# Torpedo-shaped autonomous survey vehicle, with deck carts

**Who and why**
- Ports and small survey firms map the seabed from hired boats. Towed sonar ties up the boat and its crew.
- Our pilot customers need the first vehicles at work within nine months. We expect to change details after each season.

**Performance**
- 200 m depth in sea water.
- 5 knots at most; 20 hours at 3 knots.
- Steers in heading and depth from 2 to 5 knots.
- 25 kg of payload on two connections, each 30 V, 2 A and Ethernet. First payload: two side-scan arrays of 340 x 40 x 40 mm and a 90 x 96 x 120 mm electronics stack.
- At the surface, antennas stand at least 0.3 m above the water.

**Size and handling**
- Hull diameter 324 mm, to lie in users' existing launch gear. Up to 328 mm is allowed at joints; taller fittings only on top and at the sides.
- At most 4.2 m long and 240 kg dry, without carts.
- Comes apart into lengths under 1.5 m, for a van.
- Lifted by one hook in a swell: allow 2 g.
- Stands on deck in the sun, up to 25 K above workshop temperature.

**Batteries**
- Two people change them on a wet deck in 30 minutes.
- No item over 20 kg, and no sealed room opened.

**Safety**
- Comes up by itself after a fault.
- A visible lockout keeps the drive dead while people handle the vehicle.

**Volume and cost**
- 12 a year.
- Under €150,000 to make, without payload. Under €15,000 for all tooling.

**Means**
- Our workshop has CNC lathes, mills and a router. Local suppliers cast, mould, print, weld, bend, form and laminate; electronics and subsea fittings come from the trade.

**Design reasoning**

## What the sea and the hook ask

At 200 m the pressure is 2.0 MPa (1025 × 9.81 × 200). The hull's outline encloses about 0.28 m³. A nearly neutral vehicle full of water therefore hangs on the crane at about 290 kg, or 5.7 kN at 2 g.

With drag coefficients of 0.2 on the hull's section and 1 on a mast, 5 knots costs about 100 N, or 260 W of useful power. At 3 knots it is 56 W, so about 110 W at half efficiency. With 80 W for sonar, navigation and computing, 20 hours need 3.8 kWh.

## Let the water in

One pressure tube over the whole length is the obvious layout. In aluminium with an 8 mm wall and no ring frames it weighs about 64 kg and buckles near 2.5 MPa, a margin of only 1.25. Every battery change would also break a large seal on a wet deck.

So the hull floods. Plastic skins cover an aluminium frame, and the main electronics stay dry in two housings, one for the vehicle and one for the payload. They are 6061 tubes, 240 mm across and 320 long. Their wall is 8.5 mm, with two waists of 4 mm, which hold foam on the main housing; there the hoop stress is 58 MPa (2.0 × 115.5 / 4). Batteries and drives run in oil at sea pressure and need no thick walls.

## Batteries that plug in wet

Eight cell blocks of 3.7 V and 50 Ah make a 30 V pack of 1.48 kWh and about 15 kg. Two packs hold 3.0 kWh and fall short; three hold 4.4. Side by side, two packs are 266 mm wide and leave no room for the frame, so they stand in line.

Each pack sits lid down on an oil-filled junction box. Guide pins enter 6 mm before the wet-mate plug, and an O-ring shuts out the sea round each connector. Four nuts hold each pack.

## Hanging from one hook

A fixed spine over the batteries would be stiff, but would block their way out. Instead, two 10 mm arches carry a removable beam, 40 mm square, with the lifting eye. At 2 g, hanging level, the beam sees about 60 MPa at the eye's screw holes (2.85 kN × 147 mm). The arches, with the vehicle 32 degrees nose down, are estimated at 140 MPa and need a proof load. The outer packs pass the beam. The middle one needs it removed: four M8 screws, which run in steel inserts. I accept that price for a single lifting point.

Ahead of the battery bay, about 105 kg of flooded vehicle hangs 0.63 m out, which is 1.3 kN m at 2 g. Side rails and keel carry it. The skins float on their screws and add no shear stiffness, so the rails bend in an S. In the battery and payload bays the side rails' ends therefore spread into horns, with two M8 screws beside the usual two M6.

## Steering without fins

Fins lose their grip at low speed, and stand out where ropes and the boat's side catch them. I swing the whole thruster instead, by 15 degrees in yaw and pitch, on two crossing axes. Its duct has the hull's outline when centred; at full helm on one axis it stands out by about 32 mm.

Each axis has a stepper motor and a 1.5 mm lead screw, which locks itself, so no brake is needed. With 0.8 N m at speed and 34% efficiency, less seal drag, the rod gives 1100 N. The lever is 40 mm in the middle, but shrinks to 30.3 in yaw and 26.7 in pitch. That leaves 33 and 29 N m, against an estimated 22 at full helm and 5 knots. The pivots are stainless pins in water-lubricated acetal bushes.

## Turning the propeller

A gearbox would allow a smaller motor, but adds noise beside a sonar. An 80 mm brushless motor gives 5 N m at 900 rpm directly, which is 470 W at the shaft. Five knots then needs 55% from the propeller. At that power thrust stays under about 400 N even when standing still. An angular-contact pair takes it; the front bearing floats.

The acetal propeller clears its duct by nearly 4 mm. Five struts, pitched by 12 degrees, swirl the water against it; I estimate that they take back four fifths of its torque. A spring-loaded compensator keeps oil in pod, actuators and driver box above sea pressure. Its 79 cm³ reserve covers the 64 needed if both actuators were left full of air, and 7 for pressure and cold.

## Floating level

About 88 litres of subsea foam at 200 kg/m³ lift some 73 kg. The foam is routed into 100 blocks of fifteen shapes, because it fills what the machinery leaves. That is much handwork, but needs no moulds. Steel plates near the nose and a weight at the tail bulkhead set lift and pitch in a tank. A heavier payload replaces some of the 13 kg of front plates.

A 1.9 kg steel weight hangs on a releasable magnet, partly inside a guide tube. Processor, beacon or loss of the 12 V rail lets it go, and a small emergency battery backs the release.

## Skins and frame at twelve a year

Laminated skins need much labour, and injection moulds would swallow the tooling budget. ABS, thermoformed over routed plugs, suits the volume. Plain half shells, tail halves and nose need only three plug shapes. The 1.2 m battery skins grow 2 mm more than the frame in 25 K, so each end has 2 mm of room, and the covers' screws have oval sleeves.

Rails are sawn or routed; rings, housings and pod are turned; lids and brackets are milled. All of these can change after a season for little more than a new drilling jig. Frame and housings are anodised, with zinc anodes; pins, shafts, actuator rods and steering horns are 316. Motors, bearings, seals, connectors, cells and sensors are bought.

## Wires through wet joints

Moulded cables lie in open notches past the housings, so they go in with their plugs on. The payload cables part at both ends of the battery bay. The battery's lead has a bight that lets the sections stand 150 mm apart while it is plugged in. An oil-filled hose takes the thruster's leads across the gimbal, bending to no less than 50 mm radius.

A magnet key screws into the top of the tail. Without it the drives have no supply.

## Building and serving it

Packs, thruster and housings are built and closed on the bench. The tailcone goes onto the tail rails, then housing, navigation plate, spine and mast. In the battery bay the order is junction box, arches, middle pack, beam, outer packs. Twelve radial screws close each joint, and a steel band covers them. Each of the three long sections has its own braked cart, so the vehicle parts without a crane.

## Check against the brief

The model doesn't yet have the heavier drop weight that this list calls for: it still has the one of 1.9 kg, without the new release or the added foam.

- **Depth:** to be tested. The housings' waists carry it by calculation, at 58 MPa against a yield of 276 and with buckling at about five times the depth; mast head and bought fittings need the pressure test.
- **Speed, endurance and steering from 2 to 5 knots:** to be tested. The drag figures are estimates. With both payload connections drawing their full 120 W, 20 hours need about 5.5 kWh; the buyer has to say whether that counts, and if so the packs must grow.
- **Payload:** the two connections are met. The first payload weighs about 16 kg with its housing; level trim with the full 25 kg is to be tested. The sonar looks through 5 mm of ABS, and that loss is to be tested.
- **Antennas:** met when it floats level, 0.36 m above the hull's crown. A few degrees nose up use the 60 mm to spare, so the tank must set the trim at the surface too.
- **Diameter:** met, 325.6 mm over the bands with the helm centred; the bands' ears stand out only near the top and at the side. A fault can leave the duct about 32 mm out below; whether the users' gear has room for that must be asked.
- **Length:** met, 3.77 m.
- **Mass:** to be weighed. The budget of 213 kg grows to about 226 with 10.5 kg more drop weight and 2.2 kg of foam to float it (9.1 / 0.825 × 0.2).
- **Van lengths:** met; the longest, nose with payload bay, is 1.35 m.
- **Lifting at 2 g:** to be proof-loaded.
- **Deck heat:** met for the payload and battery skins by the end gaps and floating screws. Met for the tail skins too, which are held at the thruster's end and grow forward, by 1.6 mm at their front gap of 2 (2 × 956 / 1200). The cover moves about 1.4 mm at the modem, 1.2 at the shore socket and 1.1 at the mast; 1 mm of room would be too little, so these three holes leave 2 mm all round. The trough's guide tube moves about 1.4 mm, so the foam under the navigation plate ends 2 mm short of it. Room for the warm oil in packs, junction box and tail is to be tested.
- **Battery change:** packs of 15 kg and closed rooms are met. Thirty minutes is to be tested: 14 cover screws, 12 nuts and the beam must come off.
- **Coming up:** missed if a dry housing floods, otherwise to be tested. I expect only about 2 kg of spare lift, and 1.7 more once the weight drops, so trim must be exact. A flooded housing takes up to 12.8 kg (12.5 litres × 1.025). Before the design is released, the drop weight must therefore grow by more than 10.5 kg of steel ((12.8 − 3.7) / 0.87), with a release that is dead while the key is out. Its magnet, its place and the foam that pays for it have to be worked out; the front plates can't pay, because a full payload needs about 9 of their 13 kg. Whether a leak probe fires the release before water drowns its supply in the main housing is to be tested.
- **Lockout:** the key provides it, but not visibly enough; the power board's cut-off, which it works, is to be tested. The key is as yellow as the skin and stands only 7 mm proud, so one hardly sees whether it is out: it needs another colour, and a tag in its place while it is out.
- **Volume:** not shown. No process here needs more than twelve a year, but the hours for machining, foam and assembly have to be added up.
- **First vehicles in nine months:** open until a schedule covers delivery times and the new drop weight.
- **Cost and tooling:** not costed; parts, labour and plugs have to be priced before release. Formed skins, routed foam and machining from stock keep the tooling small.

design.py (build123d, millimetres) builds the pieces and their assembly, and ends with product, the parts list, where each made piece names the folder of its shop programs. Its other words: bodies: what moves as one, the first standing still; joins: how the copies of a body hold; joints: a tree, each at 0 in the pose drawn; stops: copies that meet at the end of a range; loops: pins that close a linkage; couples: gears, screws, belts and cables; cables: drawn only; order: each copy with the way it comes from, and how far; show: about six seconds of the product at work; yearly: how many are made in a year; spec: the ratings, loads, sizes and flows of such a product; drives: what moves each axis; tools: tool points with their payload; balances: it walks, flies, swims or balances; unit: two parts of one bought reducer or screw. Part 1 of 5:

FILE: design.py
"""Autonomous underwater vehicle, on its three deck carts."""

from functools import cache
from math import asin, atan, atan2, cos, degrees, hypot, pi, radians, sin, sqrt, tan

from build123d import *


# Sizes and places are given in the hull's frame: x to starboard, y up from the axis, z aft from the tip of the nose.
STBD, PORT, UP, DOWN, AFT, FORE = (1, 0, 0), (-1, 0, 0), (0, 1, 0), (0, -1, 0), (0, 0, 1), (0, 0, -1)
SIDES = (1, -1)
AXIS_HIGH = 460
HULL = Location(Plane((0, 0, AXIS_HIGH), x_dir=(-1, 0, 0), z_dir=(0, 1, 0)))

CLEAR = {3: 3.4, 4: 4.5, 5: 5.5, 6: 6.6, 8: 9, 10: 11, 12: 13.5}  # ISO 273 medium
CAP_HEAD = {3: 5.5, 4: 7, 5: 8.5, 6: 10, 8: 13, 10: 16}  # ISO 4762
HEX_KEY = {3: 2.5, 4: 3, 5: 4, 6: 5, 8: 6, 10: 8}
SUNK = 0.3  # countersunk heads lie this far under the surface
EDGE = 0.5  # lead-in on bores and spigots
LIMITER_D, LIMITER_FLANGE = 8, (11, 1)  # steel sleeves carry the M6 screws' preload through plastics
LARGE_WASHER = {4: (4.3, 12, 1), 6: (6.4, 18, 1.6), 8: (8.4, 24, 2)}  # ISO 7093

# Skin
HULL_R, SKIN, SEAM = 162, 5, 0.5
INSIDE = HULL_R - SKIN
END_GAP, LUG_FLOAT = 2, 1.5  # in 25 K a long fairing grows 2 mm more than the frame: it has room at each end, and floats on its screws
OGIVE = 620  # nose and tail follow arcs of this radius
JOINTS = (366, 1340, 2580)
NOSE_SHOULDER, NOSE_TIP_R = 320, 25
NOSE_DRAFT = 1.2  # degrees on the nose's skirt
NOSE_LUG = (40, 20)  # width, length
TAIL_SHOULDER, TAIL_END = 3285, 3578
LUG_X, LUG_LONG, LUG_HIGH, LUG_BACK, LUG_HOLE, LUG_SILL = 146, 30, 20, 132, 13, 52
PAYLOAD_LUGS = [865 + 262 * k for k in (-1, 0, 1)]
BATTERY_LUGS = [1960 + 137 * k for k in range(-3, 4)]
TAIL_LUGS = [2700 + 265 * k for k in range(3)]
PAYLOAD_HANGERS, BATTERY_HANGERS, TAIL_HANGERS = (475, 700, 1235), (1505, 1890, 2415), (2800, 3060, 3190)
VENTS, VENT_D, TIP_VENT = (600, 1290), 8, 35
FLOOD_X, FLOOD_D, NOSE_FLOODS, TAIL_FLOODS, NOSE_VENT = 45, 16, (140, 200), (2828, 3210, 3295), (305, 100, 4)  # the vent's station, angle and diameter
HOOP_D, HOOP_SPAN, HOOP_BEND, HOOP_HIGH, HOOP_FOOT = 12, 100, 36, 40, -14
NOSE_HOOP, TAIL_HOOP = 141, 3470
BACKING = (132, 20, -24)  # length, width, underside
EYE_D, EYE_SPAN, EYE_TOP, EYE_SLOT, LIFT = 18, 90, 238, 22, 1960
BAND_WIDE, BAND_THICK, BAND_GAP, BAND_EAR, BAND_BEND, BAND_BOLT = 20, 0.8, 6, 14, 1, 8.5
BAND_TURNS = (90, 22, 90)  # from the top, toward port

# Mast and what stands beside it
MODEM, MAST, BEACON, SWITCH = 2700, 2885, 3110, 3214
SHORE_Z, SHORE_THREAD, SHORE_D, SHORE_TOP, SHORE_TAIL = 2826, 20, 28, 170, 8  # the socket for charging and data, M20 x 1.5
KEY_D, KEY_HEAD, KEY_GRIP, KEY_MAGNET, SWITCH_SIZE = 26, 5, (6, 9), (8, 3), (18, 12)  # the stop switch and its key
MODEM_D, MODEM_TOP, BEACON_D, BEACON_TOP = 56, 188, 40, 206
FOOT_D, FOOT_TOP, FOOT_BASE, MAST_ROOT_D, MAST_TIP_D, MAST_BORE = 44, 187, 5, 28, 18, 8
HEAD_LOW, HEAD_RIM, HEAD_TOP, HEAD_D, CAP_TOP = 488, 520, 528, 64, 550
ROOT_SPIGOT, HEAD_SPIGOT, ANTENNA_ROOM = (22, 24), (14, 14), (50, 6, 13)
STEM_D, STEM_LONG = 16, 12  # M16 x 1.5; on mast and beacon it is a plain spigot
FOOT_BOLT, SPINE_NOSE, SPINE_BOOT = (26, 9), (12, 5), (9, 8.5, 22)  # mast and beacon plug straight down into the spine, and four screws hold each

# Frame
LAND, SEAT, WEB, RING_BORE = 18, 16, 20, 130
RING_FACE = LAND + SEAT
SEAT_R, SOCKET_R, SPIGOT_BORE = INSIDE - 0.1, 156, 146
RAIL_IN, RAIL_OUT, RAIL_HIGH, RAIL_BOLT_R, RAIL_BOLT_GAP = 130, 155, 30, 140, 9
RAIL_TOP = RAIL_HIGH / 2
# The side rails of battery and payload bay carry the vehicle on the crane, so their ends spread into horns with two M8 screws more.
# Flooded and at 2 g, that is 8 kN in the battery bay and 5.4 in the payload bay, in a screw that yields at 16; the payload keel's M6 take 4 kN, and yield at 9
LIFT_RAIL_IN, LIFT_RAIL_OUT, HORN_HALF, HORN_BOLT = 129, 154, 29, (136.5, 22)
BATTERY_HORN, PAYLOAD_HORN = (30, 95, 100), (28, 52, 12)  # flat, length, blend
BULKHEAD, BULKHEAD_THICK = 3260, 12
PAYLOAD_BAY = (JOINTS[0] + RING_FACE, JOINTS[1] - RING_FACE)
BATTERY_BAY = (JOINTS[1] + RING_FACE, JOINTS[2] - RING_FACE)
TAIL_BAY = (JOINTS[2] + RING_FACE, BULKHEAD)
ARCH_THICK, ARCH_TOP, ARCH_ROUND, ARCH_BOLT, ARCH_CORNER = 10, 110, 70, 7.5, 10
ARCH_BELLY, ARCH_WINDOW, ARCH_WAIST = (30, 50), (103, 66, 40), (55, 5)  # deepest under the beam and widest at the rails: 140 MPa when flooded, at 2 g and 32 degrees nose down
ARCH_FOOT_X, ARCH_FOOT = 72, (20, 22)  # the arches hold the pack deck
# The beam stands between the arches, so the outer packs pass it; its screws go through the arches near their neutral axis, into steel inserts in feet that clear the pack's relief valve
BEAM_SIDE, BEAM_FOOT, BEAM_BOLT, BEAM_INSERT, EYE_SEAT = 40, (20, 71, 10), (10, 86), (12, 14), 5

# Battery packs: x along the pack, z up to its lid; they hang lid down on the junction box
PACK_LONG, PACK_WIDE, PACK_HIGH, CASE_HIGH, CASE_FLOOR = 381, 133, 159, 135, 8
PACK_PITCH = PACK_LONG + ARCH_THICK + 3
CELL_ROOM, CELL_MID = (324, 113), 18.5
BRICK, BRICKS, TERMINAL_Y, TERMINAL_HIGH = (39, 112, 115), 8, 35, 5
LID_SIZE, LID_FLANGE, LID_PLATE = (379, 131), 8, 8
LID_BOLT_X, LID_BOLT_Y, LID_ROOM = 186.5, 62.5, (350, 106)
LID_SEAL = (365, 117, 9)  # centre line of the groove: length, width, corner
GROOVE_WIDE, GROOVE_DEEP = 2.5, 1.4  # for 1.8 cord
PACK_PLUG, PLUG_BODY, PLUG_NOSE, PLUG_FLOAT, PLUG_FLANGE, PLUG_BOLT_R, PLUG_BOLT_TURNS = 150, 20, (14, 7), 0.5, (38, 7), 15, (0, 130, 230)  # uneven screws clock it
SOCKET_SEAL, SOCKET_GROOVE = (42, 2.5), (3.3, 1.9)  # an O-ring in the deck, which the pack's lid squeezes by 24%, keeps the sea from each connector
GUIDE_X, GUIDE_Y, GUIDE_D, GUIDE_LONG, GUIDE_SEAT, GUIDE_BOSS, GUIDE_BUSH = 165, 36, 6, 18, 5, 8, (14, 5)  # the pins enter 6 before the plug's nose
FILL_X, RELIEF_X = -150, 173.5  # the relief valve ends 2 short of the cells, and opens into the gap beside the last brick
BLADDER_D, BLADDER_DEEP, END_PLATE_D, END_PLATE_THICK, END_BOLT_R = 100, 38, 124, 5, 57
END_VENT_D, END_FLOOD_D, END_FLOODS = 20, 10, (22, -32)
HANDLE_X, HANDLE_THICK, HANDLE_HALF, HANDLE_FOOT, HANDLE_GRIP, HANDLE_BOLT, TIE_Y, TIE_LONG = 165, 12, 82, 10, (54, 38, 42, 26), 61.5, 75, 185
PACK_BOARD, PACK_BOARD_HOLES, BOARD_BOSS = (220, 90), (102, 38), 3
BOARD_THICK = 1.6
PACK_TERMINALS = {"minus": (-85, 30), "plus": (85, 30), "out": (85, 8), "return": (85, -18), "balance": (-45, 34), "serial": (40, 30)}

# Junction box, on the keel
JBOX_LONG, JBOX_WIDE, JBOX_HIGH, CHANNEL, CHANNEL_DEEP, ISLAND_D = 1168, 100, 25, (1128, 60), 15, 18
JBOX_SEAL, JBOX_BOLT_Y, JBOX_HOLE, OUTLET_HIGH = (1140, 70, 14), 44, 5.6, 12.5  # held at its middle, the PVC slides on its bolts by 0.7 at each end in 25 K
DECK_WIDE, DECK_THICK, DECK_GROOVE_WIDE, DECK_GROOVE_DEEP = 164, 8, 3.4, 2
BAR_SIZE, BAR_Y, BAR_TAP = (880, 10, 4), 22, -PACK_PLUG
DECK_FILL_X, BELLOWS = -540, (26, 66)
DECK_TOP = -RAIL_IN + JBOX_HIGH + DECK_THICK
PACK_TOP = DECK_TOP + PACK_HIGH

FOAM_R, FOAM_HALF, BEAM_ROOM, TIE_ROOM, TRUNK_ROOM = 156, LUG_BACK - 1, 44, 16, 22  # the covers' lugs pass its sides
TOP_FOAM_THICK, COVER_FOAM_THICK, COVER_FOAM_X, SIDE_FOAM = 105, 18, 181.5, (380, 69, -85, PACK_TOP - 1)
PAYLOAD_FOAM_THICK, PAYLOAD_FOAM_STEM, PAYLOAD_FOAMS = 94, 104, 4
COLLAR_THICK, END_COLLAR_THICK, NAV_FOAM_THICK, BILGE_THICK, BILGES = 80, 58, 100, 116, 10
RING_FOAM_THICK, RING_FOAM_LOW, TAIL_FOAM, TAIL_FOAM_THICK = 66, -92, 3238, 28
LOG_FOAM, LOG_FOAM_THICK, LOG_FOAM_SIDES, LOG_WAY = 2791, 46, (-56, 84), (15, -25)
BELLY_FOAMS, BELLY_FOAM_THICK, FLANK_THICK, TAIL_FLANKS = (2720, 2661.5), 93, 104, [2700, 2982]  # the port one ends 2 short of the drop guide, which moves by 1.4 in 25 K
CONE_FOAM_R, CONE_FOAM_THICK, CONE_FOAM_STEP = 154, 60, ((-27, 60), (-56, 18))
FOAM_CORNER = 10.5

# Dry housings, one for the vehicle and one for the payload
TUBE_R, TUBE_BORE, TUBE_LONG, SEAL_R, SEAL_LONG = 120, 111.5, 320, 112, 28
WAIST_R, WAIST_Z = 115.5, 45  # two waists under the foam collars leave a wall of 4: 58 MPa at 200 m, and it buckles at five times that depth
CAP_THICK, CAP_SPIGOT, CAP_HOLLOW, CAP_BOLT_R, CAP_GROOVES = 20, 24, 100, 116, (-8, -17)
CAP_GROOVE_ROOT, CAP_GROOVE_WIDE, CAP_CORD = 109.2, 4.7, 3.53  # AS568 200 series, 20% squeeze
PORT_R, PORT_THREAD, PORT_PITCH = 60, 12.7, 1.27  # 1/2-20 UNF bulkhead connectors
POWER_THREAD, POWER_PITCH, POWER_PORT = 19.05, 1.5875, 1  # one port of each cap is 3/4-16 UNF, for the battery's and the tail's connectors
CAP_ANODE_R, VACUUM_AT, PROBE_R, PROBE_SIZE, RELIEF_STEM = 88, (76, -44), 106, (9, 6), 6
COIL_TURN, OUTER_COIL, INNER_COIL, PROBE_COIL = 270, (96, 3000, 2945), (46, 2955, 2930), (85, 2938, 2924)  # service loops: radius, first and last station
PLUG_HIGH, PLUG_LONG = 14, 28
POST_XY, POST_LONG, SHELF_SIDE, CHASSIS_THICK, GROMMET_D = 62, 50, 140, 3, 10
STACK, STACK_HOLES, SIDE_UNIT_XY = (90, 96, 120), (37, 40), 22
PAYLOAD_HOUSING, MAIN_HOUSING = 685, 3020
SADDLE_R, SADDLE_THICK, SADDLE_SPAN, SADDLE_STEP, SADDLE_BOLT, SADDLE_SEAT = 156.2, 20, 110, (130, 38), 140, 118.5
WAY = (66, 130)  # cable ways past the housings, open outward
TRUNK, POWER_LEAD = (95, 53), (114, -60)  # the two payload cables, and the battery's
INLINE_D, INLINE_LONG, INLINE_SPAN, TRUNK_WAVE = 16, 90, 490, 8  # the payload cables part at both ends of the battery bay, and snake between for slack
JUNCTION_PLUG, BIGHT = (22, 46), (45, 10, 2622, 2640)  # the battery's lead plugs in at the joint, and a bight lets the sections stand 150 apart for that
SONAR_SIZE, SONAR_MID, SONAR_X, SONAR_BOLTS = (40, 40, 340), 1045, 125, (910, 1180)

# Trim, set in a tank at two stations: their sum sets the lift, their difference the pitch, and one shim tilts the vehicle by 3 degrees.
# The front weights stand to starboard, against the drop weight
TRIM_SIZE, SHIM_THICK, TRIM_AT, TRIM_BOLT, TRIM_ASIDE, TRIMS, SHIMS = (90, 130, 10), 1, 450, 22, 13, 14, 5
TAIL_TRIM_AT, TAIL_WEIGHT, TAIL_WEIGHTS, TAIL_ROD, TRIM_ROD, TRIM_HOLE = (-86, -83), (70, 10), 1, 70, 200, 7.5
KEEL_ANODE = 900

# Navigation bay
NAV, NAV_THICK, NAV_LONG, NAV_BOLT = 2700, 8, 150, 58
DVL_D, DVL_LONG, DVL_BOLT_R, INS_D, INS_HIGH, INS_BOLT_R = 130, 155, 58, 100, 80, 40
DROP_X, DROP_Z, DROP_D, DROP_LONG, DROP_RIM, RELEASE_D, RELEASE_HIGH = -94, 2745, 60, 85, 4, 44, 20
CHUTE_D, CHUTE_WALL, CHUTE_TOP = 70, 3, -20

# Tailcone: z aft from the point where the axes cross
PIVOT, SWING = 3570, 15
WALL_Z = BULKHEAD + BULKHEAD_THICK - PIVOT
MOUNT_FRONT, MOUNT_BACK, MOUNT_BORE, MOUNT_FLARE, MOUNT_SPOT = -30, 14, 72, 80, 82
MOUNT_THROAT = -2  # the flare ends here, clear of the yaw rod and its pin at full helm
MOUNT_BOLT, MOUNT_BOLT_SEAT, FAIRING_SCREW_Z = (88, 8), -18, 3556
MOUNT_NOTCH, MOUNT_NOTCH_X = (40, 28, 5), 102  # room for the screws' heads
CHANNEL_FRONT, CHANNEL_BACK, CHANNEL_BOLT = (100, 126), (80, 98), 113
YAW_IN, YAW_OUT, YAW_WIDE = 55, 66, 20
YAW_MID = (YAW_IN + YAW_OUT) / 2
LEVER = 40
LEVER_SIDE = sqrt(YAW_MID**2 - LEVER**2)
TRUNNION_D, TRUNNION_LONG, TRUNNION_THREAD, BUSH_D, BUSH_LONG, BUSH_FLANGE, DRIVER_SLOT = 8, 10, (12, 13), 12, 9, (16, 3), 2
BUSH_PRESS, BUSH_PLAY = 0.09, 0.15  # on the diameter: a pressed acetal bush closes by its interference, and swells
MOUNT_LOCK_R = 76
EYE_STAND, EYE_SIZE, FORK_SLOT, PIN_D = 20, (14, 7), 7.2, 6  # DIN 444 M6
CRADLE_LEG, CRADLE_BAR = 10, 20
# The rods pull up to 19 degrees off a horn's axis: at stall that is 100 MPa in its foot and 25 in its tongue
HORN_STAND, HORN_FOOT, HORN_TONGUE, PITCH_FOOT, YAW_FOOT = 16, 6, 12, (46, 33), (14, 21)  # the yaw horn's screws and ends are given in degrees

# Thruster
POD_R, POD_FRONT, POD_SPLIT, POD_SPIGOT, POD_BOLT_R = 50, -20, 10, 22, 45
STATOR_R, STATOR_IRON, ROTOR_R, WINDING, POD_FLOOR = 40, (30, 94), 24, (27, 36, 6), 102
POD_STEP, POD_NECK_R, POD_END, CARRIER_R, CARRIER_END, CARRIER_BOLT_R = 118, 33, 140, 20, 150, 26.5
BEARING, BEARING_FLOAT = (15, 32, 9), 1  # 6002 and 7002; the front bearing floats in its seat
CARRIER_RELIEF = 0.5  # the seal carrier's flange and spigot stand off the pod, so that its screws clamp the thrust pair
THRUST_Z, POD_GLAND_Y, POD_BLEED_Y = 114, 28, 6
SHAFT_ROTOR_D, SHAFT_COLLAR_D, SHAFT_PROP_D, KEY, KEYWAY, KEY_Z = 19, 22, 12, (4, 25), 1.8, (62, 166.5)  # DIN 6885
STRUTS, STRUT_THICK, STRUT_CHORD, SPIDER_R, SPIDER_BOLT_R, DUCT_BOLT_Z = 5, 7, 25, 47, 38.5, 130
STRUT_PITCH, STRUT_ROWS = 12, [(0, 2), (1.5, 4.2), (5, 6.2), (12, STRUT_THICK), (19, 4.8), (STRUT_CHORD, 1.2)]  # degrees; station and thickness
POD_TAIL_R = 44
DUCT_IN, DUCT_FRONT, DUCT_BACK, DUCT_LIP, DUCT_TRAIL = 150, 112, 180, 155, 152.5
HUB_R, HUB_FRONT, HUB_BACK, SPINNER_END = 30, 153, 181, 200
THRUST_WASHER = (12.2, 28, 2)  # bore, outside, thickness
BLADES, BLADE_TURN, PROP_PITCH, BLADE_FILLET, BLADE_TAPER = 3, 72, 210, 3.5, 0.2
BLADE_ROWS = [(22, 19, 10), (47, 32, 8), (72, 43, 6.5), (97, 44, 5), (122, 35, 4), (146, 18, 3)]  # radius, chord, thickness

# Steering actuators: z from the front pin toward the rod's pin
PIN_TO_PIN, STROKE, LEAD = 204, 13, 1.5
CAN_R, MOTOR_R, CAN_BOLT_R, NECK_R, ROD_R, FORK_END = 35, 28, 31.5, 18, 8, 8
CAN_CAP, CAN_SPIGOT, CAN_ROOM, CAN_GLAND, CAN_BLEED_Z = (12, 32), 40, (20, 16), (33, 22), 129
STEPPER, STEPPER_ROTOR_R, SCREW_BEARING, SCREW_BEARING_Z = (42, 86), 17.5, (8, 22, 11), 90
NUT_Z, NUT_SIZE, BARREL_END, GUIDE_R, WIPER = 118, (19, 4, 12, 14), 174, 10, (24, 7)
NUT_END, ROD_CLIP_Z = NUT_Z + NUT_SIZE[1], BARREL_END - WIPER[1] - 2
SCREW_FRONT, SCREW_BACK = 29, 148

# Driver box and compensator, on the bulkhead. The box stands over the channels, so that its lid comes off in place
BOX_SIZE, BOX_ROOM, BOX_FLOOR, BOX_LID, BOX_AT = (166, 106, 56), (134, 74), 8, 8, (55, 16)  # 20 mm over the mated power plugs, for their leads
BOX_SEAL, BOX_BOLTS, BOX_PORT_HIGH, BOX_PORT_GAP, BOX_MOUNT, BOX_BARB = (140, 80, 8), (76.5, 46.5), 38, 26, (34, 14), (-41, 30)
BOX_WALL, BOX_BLEED, BOX_HOSE, ELBOW, ELBOW_RISE = (BOX_SIZE[0] - BOX_ROOM[0]) / 2, (-54, 24), -53, (15, 28), 30
LID_SLEEVE, LID_HOLE, BLEED_SEAT = (4.2, 8, 1), 4.8, (10, 16, 2)  # diameter, flange and its thickness: no screw bears on the acrylic, and no thread is cut in it
GLAND_THREAD, POWER_GLAND_THREAD, HOSE_THREAD = 12, 16, 20  # all of 1.5 pitch
HOSE_D, POWER_CABLE_D = 13, 10  # the thruster's hose has a bore of 10: three leads of 3 mm and the Hall lead fill a third of it
TAIL_BOARD, TAIL_BOARD_HOLES = (128, 68), (59, 29)
TAIL_TERMINALS = {"supply": (-48, 0), "thruster": (49, 12), "hall": (-6, 29), "pitch": (50, -12), "yaw": (43, -24)}
# The piston has 17 mm to go, which is 79 cm3 of oil. At 200 m the tail takes 1 for its oil and 6 for the cold; were both actuators left full of air, they would take 64
COMP_AT, COMP_TURN, COMP_R, COMP_BORE, COMP_CUP, COMP_DOME, COMP_ROOF, COMP_BOLT_R = (0, -102), 20, 50, 40, 31, 25, 6, 45
COMP_FLOOR, COMP_WELL, COMP_PORT_Z, SPRING_SEAT = 5, (62, 8), 42, -2  # the spring's well lies in the bulkhead
PISTON_R, PISTON_Z, SPRING = 37, (11, 32), (3.5, 54, 3.5, 78)  # spring: wire, outside, coils, free length
DEPTH_AT, ANODE_AT = (90, -98), (100, -45)
BULKHEAD_WINDOWS = [(50, 114, 50), (-45, -14, 50), (45, -20, 50)]

# Deck carts
CARTS = ((392, 1230), (1594, 2430), (2800, 3262))
CRADLE_THICK, CRADLE_TOP, CRADLE_TOP_X, CRADLE_KNEE, CRADLE_X = 20, -29, 198, -190, 240
CASTOR_HIGH, CASTOR_X, WHEEL_D, WHEEL_WIDE, CASTOR_TRAIL, CASTOR_STEM = 170, 205, 140, 32, 40, 24
CASTOR_TURNS = (180, 150, 0, 0, 100, 200, 80, 0, 160, 180, 170, 180)
CRADLE_LOW = CASTOR_HIGH - AXIS_HIGH
ANGLE, ANGLE_WALL, ANGLE_LONG, ANGLE_BOLT = 40, 5, 450, (175, 25)
CART_WASHER = LARGE_WASHER[8]
PIPE_D, PIPE_WALL, PIPE_AT = 26.9, 3, (180, -190)  # 3/4 inch pipe
FLANGE_D, FLANGE_THICK, FLANGE_HUB, FLANGE_BOLT_R = 112, 8, (52, 24), 40


# ---------------------------------------------------------------- places and features


def on(point, way=AFT, x=None):
    """A place whose z axis points along way."""
    return Location(Plane(point, x_dir=x, z_dir=way))


def level(x, y, z):
    """The place of a piece that is drawn with its x aft, y to starboard and z up."""
    return on((x, y, z), UP, AFT)


def polar(r, angle):
    return r * cos(radians(angle)), r * sin(radians(angle))


def circle_of(count, r, z, way=AFT, first=0):
    return [on((r * cos(a), r * sin(a), z), way) for a in (radians(first + 360 * k / count) for k in range(count))]


def spokes(count, r, z, first=0):
    return [Rot(0, 0, first + 360 * k / count) * on((r, 0, z), STBD, AFT) for k in range(count)]


def corners(x, y, z, way=AFT):
    return [on((i * x, j * y, z), way) for i in SIDES for j in SIDES]


def border(x, y, z, along, across):
    """Screws round a lid: so many along each side, and so many more across each end."""
    return [Pos(-x + 2 * x * k / (along - 1), j * y, z) for k in range(along) for j in SIDES] + [
        Pos(i * x, -y + 2 * y * k / (across + 1), z) for k in range(1, across + 1) for i in SIDES]


def lifted(places, by):
    return [p * Pos(0, 0, by) for p in places]


def within(frames, places):
    return [f * p for f in frames for p in places]


def girth(past, inset=0):
    """The radius of nose or tail, so far past its shoulder and so deep under the surface."""
    return HULL_R - OGIVE + sqrt((OGIVE - inset) ** 2 - past**2)


def on_ogive(z, shoulder, angle=90):
    slope = asin((z - shoulder) / OGIVE)
    return Rot(0, 0, angle) * on((girth(z - shoulder), 0, z), (cos(slope), 0, sin(slope)), (-sin(slope), 0, cos(slope)))


def outline(*points, plane=Plane.XY):
    """A sketch through points (u, v); a third number is the corner's chamfer, a fourth its radius."""
    with BuildSketch(plane) as sketch:
        Polygon(*[p[:2] for p in points], align=None)
        for u, v, *corner in points:
            if any(corner):
                (chamfer if corner[0] else fillet)(sketch.vertices().sort_by_distance((u, v, 0))[0], max(corner))
    return sketch.sketch


def half_section(*points):
    return outline(*points, plane=Plane.XZ)


def rounded(length, width, radius, z=0, x=0):
    with BuildSketch(Plane((x, 0, z))) as sketch:
        RectangleRounded(length, width, radius)
    return sketch.sketch


def track(size, width, z):
    """The plan of a seal's groove round a lid."""
    with BuildSketch(Plane((0, 0, z))) as sketch:
        RectangleRounded(size[0] + width, size[1] + width, size[2] + width / 2)
        RectangleRounded(size[0] - width, size[1] - width, size[2] - width / 2, mode=Mode.SUBTRACT)
    return sketch.sketch


def hexagon(across, z=0):
    with BuildSketch(Plane((0, 0, z))) as sketch:
        RegularPolygon(across / 2, 6, major_radius=False)
    return sketch.sketch


def groove(r, root, z, width):
    """The four points of a groove in a half section, toward rising z."""
    return (r, z - width / 2), (root, z - width / 2), (root, z + width / 2), (r, z + width / 2)


def disc(d, z0, z1, mode=Mode.ADD):
    with Locations((0, 0, (z0 + z1) / 2)):
        Cylinder(d / 2, abs(z1 - z0), mode=mode)


def bore(places, d, depth, above=0):
    """Holes down from places; above: how far they start over a curved face."""
    with Locations(*lifted(places, above)):
        Cylinder(d / 2, depth + above, align=(Align.CENTER, Align.CENTER, Align.MAX), mode=Mode.SUBTRACT)


def sink(places, size, depth):
    """Countersunk holes for ISO 10642 screws."""
    bore(places, CLEAR[size], depth)
    top = 1.12 * size + SUNK + 2
    with Locations(*lifted(places, 2)):
        Cone(1, top, top - 1, align=(Align.CENTER, Align.CENTER, Align.MAX), mode=Mode.SUBTRACT)


def rail_holes(z, way, turns=(0, 90, 180, 270)):
    return [Rot(0, 0, a) * on((RAIL_BOLT_R, j * RAIL_BOLT_GAP, z), way) for a in turns for j in SIDES]


def on_rails(stations, x=LUG_X, y=RAIL_TOP):
    return [level(i * x, y, z) for z in stations for i in SIDES]


JOINT_SCREWS = spokes(12, HULL_R, 0, 15)
JOINT_DOWEL = circle_of(1, (SOCKET_R + SPIGOT_BORE) / 2, RING_FACE - WEB, first=60)
HOOPS = [on_ogive(NOSE_HOOP, NOSE_SHOULDER), on_ogive(TAIL_HOOP, TAIL_SHOULDER)]
HOOP_LEGS = [Pos(i * HOOP_SPAN / 2, 0, 0) for i in SIDES]
TAIL_SCREWS = [on_ogive(FAIRING_SCREW_Z, TAIL_SHOULDER, a) for a in (45, 135, 225, 315)]
COVER = level(0, 0, 0)
TROUGH = COVER * Rot(180, 0, 0)
PACK_STATIONS = [LIFT + k * PACK_PITCH for k in (-1, 0, 1)]
ARCHES = [LIFT + i * PACK_PITCH / 2 for i in (-1, 1)]
PAYLOAD_SADDLES, MAIN_SADDLES = ([z + i * SADDLE_SPAN for i in (-1, 1)] for z in (PAYLOAD_HOUSING, MAIN_HOUSING))
LID_SCREWS = border(LID_BOLT_X, LID_BOLT_Y, CASE_HIGH + LID_FLANGE, 10, 2)
PACK_END = on((-PACK_LONG / 2, 0, CASE_HIGH / 2), (-1, 0, 0), (0, 1, 0))
END_SCREWS = circle_of(16, END_BOLT_R, 0)
HANDLES = [on((i * HANDLE_X, 0, 0), (1, 0, 0), (0, -1, 0)) for i in SIDES]
PACK_GUIDES = [Pos(GUIDE_X, j * GUIDE_Y, PACK_HIGH) for j in SIDES]
PLUG_AT, PLUG_SCREWS = Pos(PACK_PLUG, 0, PACK_HIGH), [Rot(0, 0, a) * Pos(PLUG_BOLT_R, 0, 0) for a in PLUG_BOLT_TURNS]
PACK_RELIEF = on((RELIEF_X, 0, 0), FORE)
PACK_BOARD_AT = on((0, 0, PACK_HIGH - LID_PLATE - BOARD_BOSS), (0, 0, -1), (1, 0, 0))
PACK_BOARD_SCREWS = border(*PACK_BOARD_HOLES, 0, 3, 0)
JBOX = level(0, -RAIL_IN, LIFT)
ON_DECK = [Pos(z - LIFT, 0, JBOX_HIGH + DECK_THICK + PACK_HIGH) * Rot(180, 0, 0) for z in PACK_STATIONS]
DECK_SOCKETS = within(ON_DECK, [PLUG_AT * Rot(180, 0, 0)])
LEG_SCREWS = corners(PACK_PITCH / 2, ARCH_FOOT_X, JBOX_HIGH, FORE)
DECK_SCREWS = border(JBOX_LONG / 2 - 8, JBOX_BOLT_Y, JBOX_HIGH + DECK_THICK, 12, 0)
TIE_HOLES = within([Pos(z - LIFT, 0, 0) for z in PACK_STATIONS], corners(HANDLE_X, TIE_Y, JBOX_HIGH + DECK_THICK))
SOCKETS = [z - LIFT + PACK_PLUG for z in PACK_STATIONS]
BAR_TAPS = [x + BAR_TAP for x in SOCKETS]
BAR_MID = BAR_TAPS[1]
CHANNEL_FLOOR = JBOX_HIGH - CHANNEL_DEEP
OUTLET, BREATHER = (on((i * JBOX_LONG / 2, 0, z), (i, 0, 0), (0, 1, 0)) for i, z in zip(SIDES, (OUTLET_HIGH, BELLOWS[0] / 2 + 0.5)))
DECK_FILL = Pos(DECK_FILL_X, 0, JBOX_HIGH + DECK_THICK)
PORTS = circle_of(6, PORT_R, CAP_THICK) + [Pos(0, 0, CAP_THICK)]
CAP_ANODE, VACUUM_PORT = Pos(0, CAP_ANODE_R, CAP_THICK), Pos(*VACUUM_AT, CAP_THICK)
POSTS = corners(POST_XY, POST_XY, 0, FORE)
CHASSIS_WAYS = circle_of(6, PORT_R, CHASSIS_THICK)
STACK_TAPS = corners(*STACK_HOLES, 0, FORE) + [Pos(0, -SIDE_UNIT_XY, STACK[2])]
NAV_AT = level(0, RAIL_TOP, NAV)
RELEASE_SCREW = [Pos(DROP_Z - NAV, DROP_X, NAV_THICK)]
CRADLE_FEET = [(i * LEVER_SIDE, -LEVER) for i in SIDES]
YAW_LEVER = (-LEVER, LEVER_SIDE)
YAW_LEVER_TURN = degrees(atan2(LEVER_SIDE, -LEVER))
YAW_HORN_SCREWS = [Rot(0, 0, YAW_LEVER_TURN + i * YAW_FOOT[0]) * on((YAW_MID, 0, -YAW_WIDE / 2), FORE) for i in SIDES]
RING_LOCKS, MOUNT_LOCKS = circle_of(2, YAW_MID, YAW_WIDE / 2), circle_of(2, MOUNT_LOCK_R, MOUNT_BACK, first=90)
CRADLE_END = POD_FRONT - HORN_STAND - PIN_TO_PIN - EYE_STAND
ANCHOR_LONG = -YAW_WIDE / 2 - HORN_STAND - PIN_TO_PIN - EYE_STAND - WALL_Z
POD_SCREWS = circle_of(8, POD_BOLT_R, POD_FRONT, FORE, 270 - 22.5)  # the first two hold the pitch horn
CARRIER_SCREWS = circle_of(4, CARRIER_BOLT_R, CARRIER_END, first=45)
SPIDER_SCREWS = circle_of(STRUTS, SPIDER_BOLT_R, POD_STEP + STRUT_CHORD, first=90)
DUCT_SCREWS = spokes(STRUTS, DUCT_IN + 9.5, DUCT_BOLT_Z, 90)
CAN_SCREWS = circle_of(4, CAN_BOLT_R, CAN_CAP[0], FORE, 45)
CAN_PORT, CAN_BLEED = on((0, *CAN_GLAND), UP, STBD), on((0, 1 - NECK_R, CAN_BLEED_Z), DOWN)
BOX = level(*BOX_AT, WALL_Z + BOX_SIZE[0] / 2)
BOX_SCREWS = border(*BOX_BOLTS, BOX_SIZE[2] + BOX_LID, 5, 2)
BOX_OUTLETS = [on((BOX_SIZE[0] / 2, k * BOX_PORT_GAP, BOX_PORT_HIGH), (1, 0, 0), (0, 0, 1)) for k in (1, 0)]
BOX_ELBOW = on((BOX_HOSE, -BOX_SIZE[1] / 2, BOX_PORT_HIGH), (0, -1, 0), (cos(radians(ELBOW_RISE)), 0, sin(radians(ELBOW_RISE))))
BOX_INLET = on((-BOX_SIZE[0] / 2, 0, BOX_PORT_HIGH), (-1, 0, 0), (0, 1, 0))
BOX_FEET = [on((-BOX_SIZE[0] / 2, j * BOX_MOUNT[0], BOX_MOUNT[1]), (-1, 0, 0)) for j in SIDES]
BOX_OIL = on((BOX_BARB[0], BOX_SIZE[1] / 2, BOX_BARB[1]), (0, 1, 0))
LID_BLEED, POD_BLEED = Pos(*BOX_BLEED, BOX_SIZE[2] + BOX_LID), on((0, POD_BLEED_Y, POD_FRONT), FORE)
POD_PORT = on((0, POD_GLAND_Y, POD_FRONT), FORE, STBD)
COMP = Pos(*COMP_AT, WALL_Z) * Rot(0, 0, COMP_TURN)
COMP_SCREWS = circle_of(6, COMP_BOLT_R, COMP_CUP + COMP_DOME, first=30)
COMP_OIL, COMP_FILL = spokes(2, COMP_R - 1, COMP_PORT_Z)
FOOT_SCREWS = corners(*FOOT_BOLT, FOOT_BASE)
TURNED_ROUND = Rot(0, 180, 0)
PIPES = [Pos(i * PIPE_AT[0], PIPE_AT[1], 0) for i in SIDES]
FLANGE_BOLTS = circle_of(4, FLANGE_BOLT_R, 0, FORE)
ANGLE_BOLTS = [on((i * ANGLE_BOLT[0], CRADLE_LOW + ANGLE_BOLT[1], 0), FORE) for i in SIDES]
CASTORS = [level(i * CASTOR_X, CRADLE_LOW, -CASTOR_STEM) for i in SIDES]


# ---------------------------------------------------------------- skin


def nose_section(inset, end):
    with BuildSketch(Plane.XZ) as sketch:
        with BuildLine():
            draft = radians(NOSE_DRAFT)
            early = (OGIVE - inset) * sin(draft)
            tip, skirt = (girth(NOSE_SHOULDER - inset, inset), inset), (girth(early, inset), NOSE_SHOULDER - early)
            Polyline(skirt, (skirt[0] + (end - skirt[1]) * tan(draft), end), (0, end), (0, inset), tip)
            TangentArc(skirt, tip, tangent=(-sin(draft), -cos(draft)))
        make_face()
        fillet(sketch.vertices().sort_by_distance((*tip, 0))[0], max(NOSE_TIP_R - inset, 10))
    return sketch.sketch


NOSE_END = JOINTS[0] - LAND - SEAM


@cache
def make_nose():
    with BuildPart() as nose:
        revolve(nose_section(0, NOSE_END), Axis.Z)
        revolve(nose_section(SKIN, NOSE_END + 1), Axis.Z, mode=Mode.SUBTRACT)
        bore(within(HOOPS[:1], HOOP_LEGS), HOOP_D + 0.4, 12)
        bore([on_ogive(z, NOSE_SHOULDER, 270) for z in NOSE_FLOODS], FLOOD_D, SKIN + 2, 1)
        bore([on_ogive(NOSE_VENT[0], NOSE_SHOULDER, NOSE_VENT[1]), on_ogive(TIP_VENT, NOSE_SHOULDER)], NOSE_VENT[2], SKIN + 2, 1)
    return nose.part


def wall_section(start, end):
    """A fairing's wall, with x aft; the tail's curves in past its shoulder."""
    with BuildSketch() as sketch:
        with BuildLine():
            if end > TAIL_SHOULDER:
                tips = [(end, girth(end - TAIL_SHOULDER, inset)) for inset in (0, SKIN)]
                Polyline((TAIL_SHOULDER, HULL_R), (start, HULL_R), (start, INSIDE), (TAIL_SHOULDER, INSIDE))
                TangentArc((TAIL_SHOULDER, HULL_R), tips[0], tangent=(1, 0))
                TangentArc((TAIL_SHOULDER, INSIDE), tips[1], tangent=(1, 0))
                Line(*tips)
            else:
                Polyline((start, INSIDE), (end, INSIDE), (end, HULL_R), (start, HULL_R), close=True)
        make_face()
    return sketch.sketch


SHELLS = [(a + LAND + END_GAP, b) for a, b in zip(JOINTS, (JOINTS[1] - LAND - END_GAP, JOINTS[2] - LAND - END_GAP, TAIL_END))]


def half_shell(section):
    revolve(wall_section(*SHELLS[section]), Axis.X, 180)
    split(bisect_by=Plane.XY.offset(SEAM / 2))


def openings(stations, d, sides=(0,)):
    bore([Pos(z, x, HULL_R) for z in stations for x in sides], d, HULL_R - RAIL_TOP, 1)


def screw_ways(stations):
    """Down through a cover's flanks to its lugs; each is opened outward above a sill, which leaves no feather edge."""
    openings(stations, LUG_HOLE, (LUG_X, -LUG_X))
    with BuildSketch(Plane.XY.offset(LUG_SILL)) as slots, Locations(*[(z, i * HULL_R) for z in stations for i in SIDES]):
        SlotCenterToCenter(2 * (HULL_R - LUG_X), LUG_HOLE, rotation=90)
    extrude(slots.sketch, HULL_R, mode=Mode.SUBTRACT)


@cache
def make_payload_cover():
    with BuildPart() as cover:
        half_shell(0)
        screw_ways(PAYLOAD_LUGS)
        openings(VENTS, VENT_D)
    return cover.part


@cache
def make_battery_cover():
    with BuildPart() as cover:
        half_shell(1)
        screw_ways(BATTERY_LUGS)
        with BuildSketch(Plane((LIFT, 0, 0))):
            SlotCenterToCenter(EYE_SPAN, EYE_SLOT)
        extrude(amount=HULL_R + 1, mode=Mode.SUBTRACT)
    return cover.part


@cache
def make_tail_cover():
    with BuildPart() as cover:
        half_shell(2)
        screw_ways(TAIL_LUGS)
        for z, d in ((MODEM, MODEM_D), (SHORE_Z, SHORE_D), (MAST, HEAD_D), (BEACON, HEAD_D), (SWITCH, KEY_D)):  # it lifts off over all five
            openings([z], d + (4 if z < BEACON else 2))  # held at its tail end, it moves by up to 1.4 at the front three in 25 K
        bore(within([COVER.inverse() * HOOPS[1]], HOOP_LEGS), HOOP_D + 0.4, 12)
        sink(within([COVER.inverse()], TAIL_SCREWS[:2]), 4, SKIN + 1)
    return cover.part


@cache
def make_payload_trough():
    with BuildPart() as trough:
        half_shell(0)
        openings(PAYLOAD_HANGERS, FLOOD_D, (FLOOD_X, -FLOOD_X))
    return trough.part


@cache
def make_battery_trough():
    with BuildPart() as trough:
        half_shell(1)
        openings(BATTERY_HANGERS, FLOOD_D, (FLOOD_X, -FLOOD_X))
    return trough.part


@cache
def make_tail_trough():
    with BuildPart() as trough:
        half_shell(2)
        openings(TAIL_FLOODS, FLOOD_D, (FLOOD_X, -FLOOD_X))
        openings([NAV], DVL_D - 10)  # the log looks out here
        openings([DROP_Z], CHUTE_D - 2 * CHUTE_WALL, (-DROP_X,))  # the weight drops out here
        sink(within([TROUGH.inverse()], TAIL_SCREWS[2:]), 4, SKIN + 1)
    return trough.part


LUG_SEAT = level(LUG_X, RAIL_TOP + LUG_HIGH, 0)


def lug_block():
    """Cemented inside a fairing; it lies on a side rail."""
    with BuildSketch(Plane.XY.offset(-LUG_LONG / 2)) as section:
        Polygon((LUG_BACK, RAIL_TOP), (HULL_R, RAIL_TOP), (HULL_R, RAIL_TOP + LUG_HIGH), (LUG_BACK, RAIL_TOP + LUG_HIGH), align=None)
        Circle(INSIDE - 0.05, mode=Mode.INTERSECT)
    extrude(section.sketch, LUG_LONG)


@cache
def make_cover_lug():
    with BuildPart() as lug:
        lug_block()
        with BuildSketch(Plane(LUG_SEAT)):
            SlotCenterToCenter(2 * LUG_FLOAT, LIMITER_D)
        extrude(amount=-LUG_HIGH, mode=Mode.SUBTRACT)
    return lug.part


@cache
def make_trough_lug():
    with BuildPart() as lug:
        lug_block()
        bore([LUG_SEAT], 6, LUG_HIGH)
    return lug.part


@cache
def make_nose_lug():
    """Cemented inside the nose; the first ring is screwed to it."""
    width, length = NOSE_LUG
    with BuildPart() as block:
        with BuildSketch():
            with Locations((RING_BORE, 0)):
                Rectangle(HULL_R - RING_BORE, width, align=(Align.MIN, Align.CENTER))
            Circle(INSIDE - 0.1, mode=Mode.INTERSECT)
        extrude(amount=-length)
        bore(rail_holes(0, AFT, [0]), 6, length)
    return block.part


def bent_bar(d, span, bend, high, foot):
    with BuildLine(Plane.XZ) as path:
        if bend < span / 2:
            FilletPolyline((-span / 2, foot), (-span / 2, high), (span / 2, high), (span / 2, foot), radius=bend)
        else:
            Line((-bend, foot), (-bend, high - bend))
            ThreePointArc((-bend, high - bend), (0, high), (bend, high - bend))
            Line((bend, high - bend), (bend, foot))
    with BuildSketch(Plane((-span / 2, 0, foot))) as section:
        Circle(d / 2)
    sweep(section.sketch, path.line)


@cache
def make_hoop():
    with BuildPart() as hoop:
        bent_bar(HOOP_D, HOOP_SPAN, HOOP_BEND, HOOP_HIGH, HOOP_FOOT)
        bore([p * on((0, 0, HOOP_FOOT), FORE) for p in HOOP_LEGS], 6, 15)
    return hoop.part


@cache
def make_hoop_backing():
    length, width, low = BACKING
    with BuildPart() as block:
        with BuildSketch(Plane.XZ):
            with Locations((0, low)):
                Rectangle(length, -low, align=(Align.CENTER, Align.MIN))
            with Locations((0, -OGIVE - 0.45)):
                Circle(OGIVE - SKIN, mode=Mode.INTERSECT)
        extrude(amount=width / 2, both=True)
        bore(HOOP_LEGS, HOOP_D + 0.2, -HOOP_FOOT)
        bore(HOOP_LEGS, LIMITER_D, -low)
    return block.part


EYE_FOOT = ARCH_TOP + BEAM_SIDE - EYE_SEAT
EYE_LEGS = [Pos(i * EYE_SPAN / 2, 0, 0) for i in SIDES]


@cache
def make_lift_eye():
    with BuildPart() as eye:
        bent_bar(EYE_D, EYE_SPAN, EYE_SPAN / 2, EYE_TOP - EYE_FOOT, 0)
        bore([p * on((0, 0, 0), FORE) for p in EYE_LEGS], 10, 26)
    return eye.part


BAND_KNEE = HULL_R + BAND_THICK + BAND_BEND  # radius to the centres of the ears' bends
BAND_OPEN = asin((BAND_GAP / 2 + BAND_THICK + BAND_BEND) / BAND_KNEE)


@cache
def make_band():
    """Covers and locks the twelve screws of a joint."""
    knee = Vector(BAND_KNEE * sin(BAND_OPEN), BAND_KNEE * cos(BAND_OPEN))
    with BuildPart() as band:
        with BuildSketch(Plane.XY.offset(-BAND_WIDE / 2)):
            with BuildLine():
                for r, bend in ((HULL_R, BAND_BEND + BAND_THICK), (HULL_R + BAND_THICK, BAND_BEND)):
                    start, root = knee * (r / BAND_KNEE), knee - Vector(bend, 0)
                    RadiusArc((0, -r), start, -r)
                    RadiusArc(start, root, bend)
                    Line(root, (root.X, HULL_R + BAND_EAR))
                Line((BAND_GAP / 2, HULL_R + BAND_EAR), (BAND_GAP / 2 + BAND_THICK, HULL_R + BAND_EAR))
                Line((0, -HULL_R), (0, -HULL_R - BAND_THICK))
            make_face()
            mirror(about=Plane.YZ)
        extrude(amount=BAND_WIDE)
        bore([on((BAND_GAP, HULL_R + BAND_BOLT, 0), STBD)], CLEAR[4], 2 * BAND_GAP)
    return band.part


@cache
def make_mast_foot():
    (d, deep), top = ROOT_SPIGOT, FOOT_TOP - RAIL_OUT
    with BuildPart() as foot:
        revolve(half_section(
            (MAST_BORE / 2, -STEM_LONG), (STEM_D / 2 - 0.1, -STEM_LONG, 1), (STEM_D / 2 - 0.1, 0), (HEAD_D / 2, 0, EDGE), (HEAD_D / 2, FOOT_BASE, EDGE),
            (FOOT_D / 2, FOOT_BASE, 0, 1.5), (FOOT_D / 2, top, 0, 5), (d / 2, top, EDGE), (d / 2, top - deep - 0.5), (MAST_BORE / 2, top - deep - 0.5)), Axis.Z)
        bore(FOOT_SCREWS, CLEAR[4], FOOT_BASE)
    return foot.part


@cache
def make_mast():
    """Its bore is potted round the cable."""
    (root, foot), (d, deep), top = ROOT_SPIGOT, HEAD_SPIGOT, HEAD_LOW - FOOT_TOP
    with BuildPart() as mast:
        revolve(half_section(
            (MAST_BORE / 2, -foot), (root / 2 - 0.05, -foot, EDGE), (root / 2 - 0.05, 0), (MAST_ROOT_D / 2, 0), (MAST_ROOT_D / 2, 20), (MAST_TIP_D / 2, top),
            (d / 2 - 0.05, top), (d / 2 - 0.05, top + deep, EDGE), (MAST_BORE / 2, top + deep)), Axis.Z)
    return mast.part


@cache
def make_mast_head():
    (d, deep), (room, low, _), top = HEAD_SPIGOT, ANTENNA_ROOM, HEAD_TOP - HEAD_LOW
    with BuildPart() as head:
        revolve(half_section(
            (d / 2, 0, EDGE), (MAST_TIP_D / 2 + 1, 0), (HEAD_D / 2, HEAD_RIM - HEAD_LOW, 0, 8), (HEAD_D / 2, top), (room / 2 + 3, top, EDGE),
            (room / 2 + 3, top - low), (MAST_BORE / 2, top - low), (MAST_BORE / 2, deep + 0.5), (d / 2, deep + 0.5)), Axis.Z)
    return head.part


@cache
def make_mast_cap():
    """Clear, for the strobe; the dark module shows through it."""
    (room, low, high), top = ANTENNA_ROOM, CAP_TOP - HEAD_TOP
    with BuildPart() as cap:
        revolve(half_section(
            (room / 2, 1 - low), (room / 2 + 2.95, 1 - low, EDGE), (room / 2 + 2.95, 0), (HEAD_D / 2, 0), (HEAD_D / 2, top, 0, 12), (0, top), (0, high), (room / 2, high, 0, 5)), Axis.Z)
    return cap.part


KEY_POCKET = KEY_MAGNET[1] + 1 - STEM_LONG


@cache
def make_switch_key():
    """Screwed in, its magnet closes the switch: the drives have power and the emergency battery is armed. Taken out, both stay dead."""
    (wide, high), pocket = KEY_GRIP, KEY_MAGNET[0] / 2 + 0.05
    with BuildPart() as key:
        revolve(half_section(
            (0, KEY_POCKET), (pocket, KEY_POCKET), (pocket, -STEM_LONG), (STEM_D / 2, -STEM_LONG, 1), *groove(STEM_D / 2, STEM_D / 2 - 1.2, -1.5, 3)[:3],
            (KEY_D / 2, 0), (KEY_D / 2, KEY_HEAD + high, 2), (0, KEY_HEAD + high)), Axis.Z)
        with Locations(*[(0, j * (wide + KEY_D) / 2, KEY_HEAD + high) for j in SIDES]):
            Box(2 * KEY_D, KEY_D, 2 * high, mode=Mode.SUBTRACT)
    return key.part


# ---------------------------------------------------------------- frame


@cache
def make_socket_ring():
    floor = RING_FACE - WEB
    with BuildPart() as ring:
        revolve(half_section(
            (SOCKET_R, -LAND, 1), (HULL_R, -LAND, EDGE), (HULL_R, LAND, EDGE), (SEAT_R, LAND), (SEAT_R, RING_FACE, 1),
            (RING_BORE, RING_FACE, 1), (RING_BORE, floor, 1), (SOCKET_R, floor)), Axis.Z)
        sink(JOINT_SCREWS, 6, HULL_R - SOCKET_R + 1)
        bore(rail_holes(RING_FACE, AFT), CLEAR[6], WEB)
        bore(corners(*HORN_BOLT, RING_FACE), CLEAR[8], WEB)
        bore([p * Rot(180, 0, 0) for p in JOINT_DOWEL], 4.2, 6)
    return ring.part


@cache
def make_spigot_ring():
    end, floor = RING_FACE - WEB, WEB - RING_FACE
    with BuildPart() as ring:
        revolve(half_section(
            (RING_BORE, -RING_FACE, 1), (SEAT_R, -RING_FACE, 1), (SEAT_R, -LAND - SEAM), (SOCKET_R - 0.05, -LAND - SEAM), (SOCKET_R - 0.05, end, 1),
            (SPIGOT_BORE, end, EDGE), (SPIGOT_BORE, floor), (RING_BORE, floor, 1)), Axis.Z)
        bore(lifted(JOINT_SCREWS, SOCKET_R - HULL_R), 6, SOCKET_R - SPIGOT_BORE + 1)
        bore(rail_holes(floor, AFT), CLEAR[6], WEB)
        bore(corners(*HORN_BOLT, floor), CLEAR[8], WEB)
        bore(JOINT_DOWEL, 4, 8)
    return ring.part


def rail_bores(bay, tapped=(), hangers=()):
    """The holes in a rail's ends, and from above for its cover's and its trough's screws."""
    bore(rail_holes(bay[0], FORE, [0]) + rail_holes(bay[1], AFT, [0]), 6, 20)
    for x, z in tapped:
        bore([level(x, RAIL_TOP, z)], 6, RAIL_HIGH)
    for z in hangers:
        bore([level(LUG_X, RAIL_TOP, z)], 6 + 2 * LUG_FLOAT, RAIL_HIGH)

def rail(bay, tapped=(), hangers=(), sunk=(), radial=(), feet=()):
    """A length of 25 x 30 bar between two rings, drawn where the starboard rail lies; radial: stations and diameters."""
    start, end = bay
    with BuildPart() as bar:
        extrude(outline((RAIL_IN, -RAIL_TOP), (RAIL_OUT, -RAIL_TOP), (RAIL_OUT, RAIL_TOP), (RAIL_IN, RAIL_TOP), plane=Plane.XY.offset(start)), end - start)
        rail_bores(bay, tapped, hangers)
        for z, d in radial:
            bore([on((RAIL_OUT, 0, z), STBD)], d, RAIL_OUT - RAIL_IN)
        for z in sunk:
            sink([on((RAIL_OUT, 0, z), STBD)], 6, RAIL_OUT - RAIL_IN)
        for z in feet:
            bore(within([on((RAIL_OUT, 0, z), STBD, AFT)], lifted(FOOT_SCREWS, -FOOT_BASE)), 4, 15)
    return bar.part


def horned_bar(bay, horn, tapped, hangers):
    (start, end), (flat, length, blend) = bay, horn
    side = [(HORN_HALF, 0), (HORN_HALF, flat), (RAIL_TOP, length, 0, blend)]
    edge = [(y, start + z, *corner) for y, z, *corner in side] + [(y, end - z, *corner) for y, z, *corner in side[::-1]]
    extrude(outline(*edge, *[(-y, *rest) for y, *rest in edge[::-1]], plane=Plane.YZ.offset(LIFT_RAIL_IN)), LIFT_RAIL_OUT - LIFT_RAIL_IN)
    rail_bores(bay, tapped, hangers)
    bore([on((HORN_BOLT[0], j * HORN_BOLT[1], z), way) for z, way in ((start, FORE), (end, AFT)) for j in SIDES], 8, 26)


TRIM_RODS = [TRIM_AT + i * TRIM_BOLT for i in SIDES]
SPINE_PORTS, SPINE_PLUGS = [(MODEM, STEM_D), (SHORE_Z, SHORE_THREAD), (SWITCH, STEM_D)], (MAST, BEACON)
SPINE_BORE = STEM_D + 0.5


@cache
def make_payload_rail():
    with BuildPart() as bar:
        horned_bar(PAYLOAD_BAY, PAYLOAD_HORN, [(LUG_X, z) for z in PAYLOAD_LUGS] + [(SADDLE_BOLT, z) for z in PAYLOAD_SADDLES], PAYLOAD_HANGERS)
        bore([level(SADDLE_BOLT - 3, RAIL_TOP, z) for z in SONAR_BOLTS], CLEAR[6], RAIL_HIGH)
    return bar.part


@cache
def make_payload_keel():
    """Of aluminium, which bends easily enough to leave most of the bay's shear to the horned rails."""
    return rail(PAYLOAD_BAY, radial=[(z, 6) for z in (*TRIM_RODS, KEEL_ANODE)])


@cache
def make_battery_rail():
    with BuildPart() as bar:
        horned_bar(BATTERY_BAY, BATTERY_HORN, [(LUG_X, z) for z in BATTERY_LUGS], BATTERY_HANGERS)
        sink([on((LIFT_RAIL_OUT, j * ARCH_BOLT, z), STBD) for z in ARCHES for j in SIDES], 6, LIFT_RAIL_OUT - LIFT_RAIL_IN)
    return bar.part


@cache
def make_battery_keel():
    return rail(BATTERY_BAY, sunk=[LIFT])


@cache
def make_tail_rail():
    return rail(TAIL_BAY, [(LUG_X, z) for z in TAIL_LUGS] + [(SADDLE_BOLT, z) for z in (*MAIN_SADDLES, NAV - NAV_BOLT, NAV + NAV_BOLT)], TAIL_HANGERS)


@cache
def make_tail_spine():
    return rail(TAIL_BAY, radial=SPINE_PORTS + [(z, SPINE_BORE) for z in SPINE_PLUGS], feet=SPINE_PLUGS)


ARCH_SINKS = [Pos(i * BEAM_BOLT[0], BEAM_BOLT[1], ARCH_THICK / 2) for i in SIDES]


@cache
def make_bay_arch():
    (half, high, low), (wide, straight) = ARCH_WINDOW, ARCH_FOOT
    inner, outer = ARCH_FOOT_X - wide / 2, ARCH_FOOT_X + wide / 2
    side = [(*ARCH_BELLY, 0, ARCH_ROUND), (ARCH_FOOT_X, high, 0, 4 * ARCH_CORNER), (half, high, 0, ARCH_CORNER), (half, low, 0, ARCH_CORNER), (*ARCH_WAIST, 0, 2 * ARCH_CORNER),
            (inner, DECK_TOP), (outer, DECK_TOP), (outer, DECK_TOP + straight, 0, 2 * ARCH_CORNER), (LIFT_RAIL_IN, -RAIL_TOP - 8), (LIFT_RAIL_IN, ARCH_TOP, 0, ARCH_ROUND)]
    with BuildPart() as arch:
        extrude(outline(*side, *[(-x, *rest) for x, *rest in side[::-1]]), ARCH_THICK / 2, both=True)
        bore([on((i * LIFT_RAIL_IN, j * ARCH_BOLT, 0), (i, 0, 0)) for i in SIDES for j in SIDES], 6, 19)
        bore([on((i * ARCH_FOOT_X, DECK_TOP, 0), DOWN) for i in SIDES], 6, 21)
        sink(ARCH_SINKS, 8, ARCH_THICK)
    return arch.part


BEAM_HALF = (PACK_PITCH - ARCH_THICK) / 2
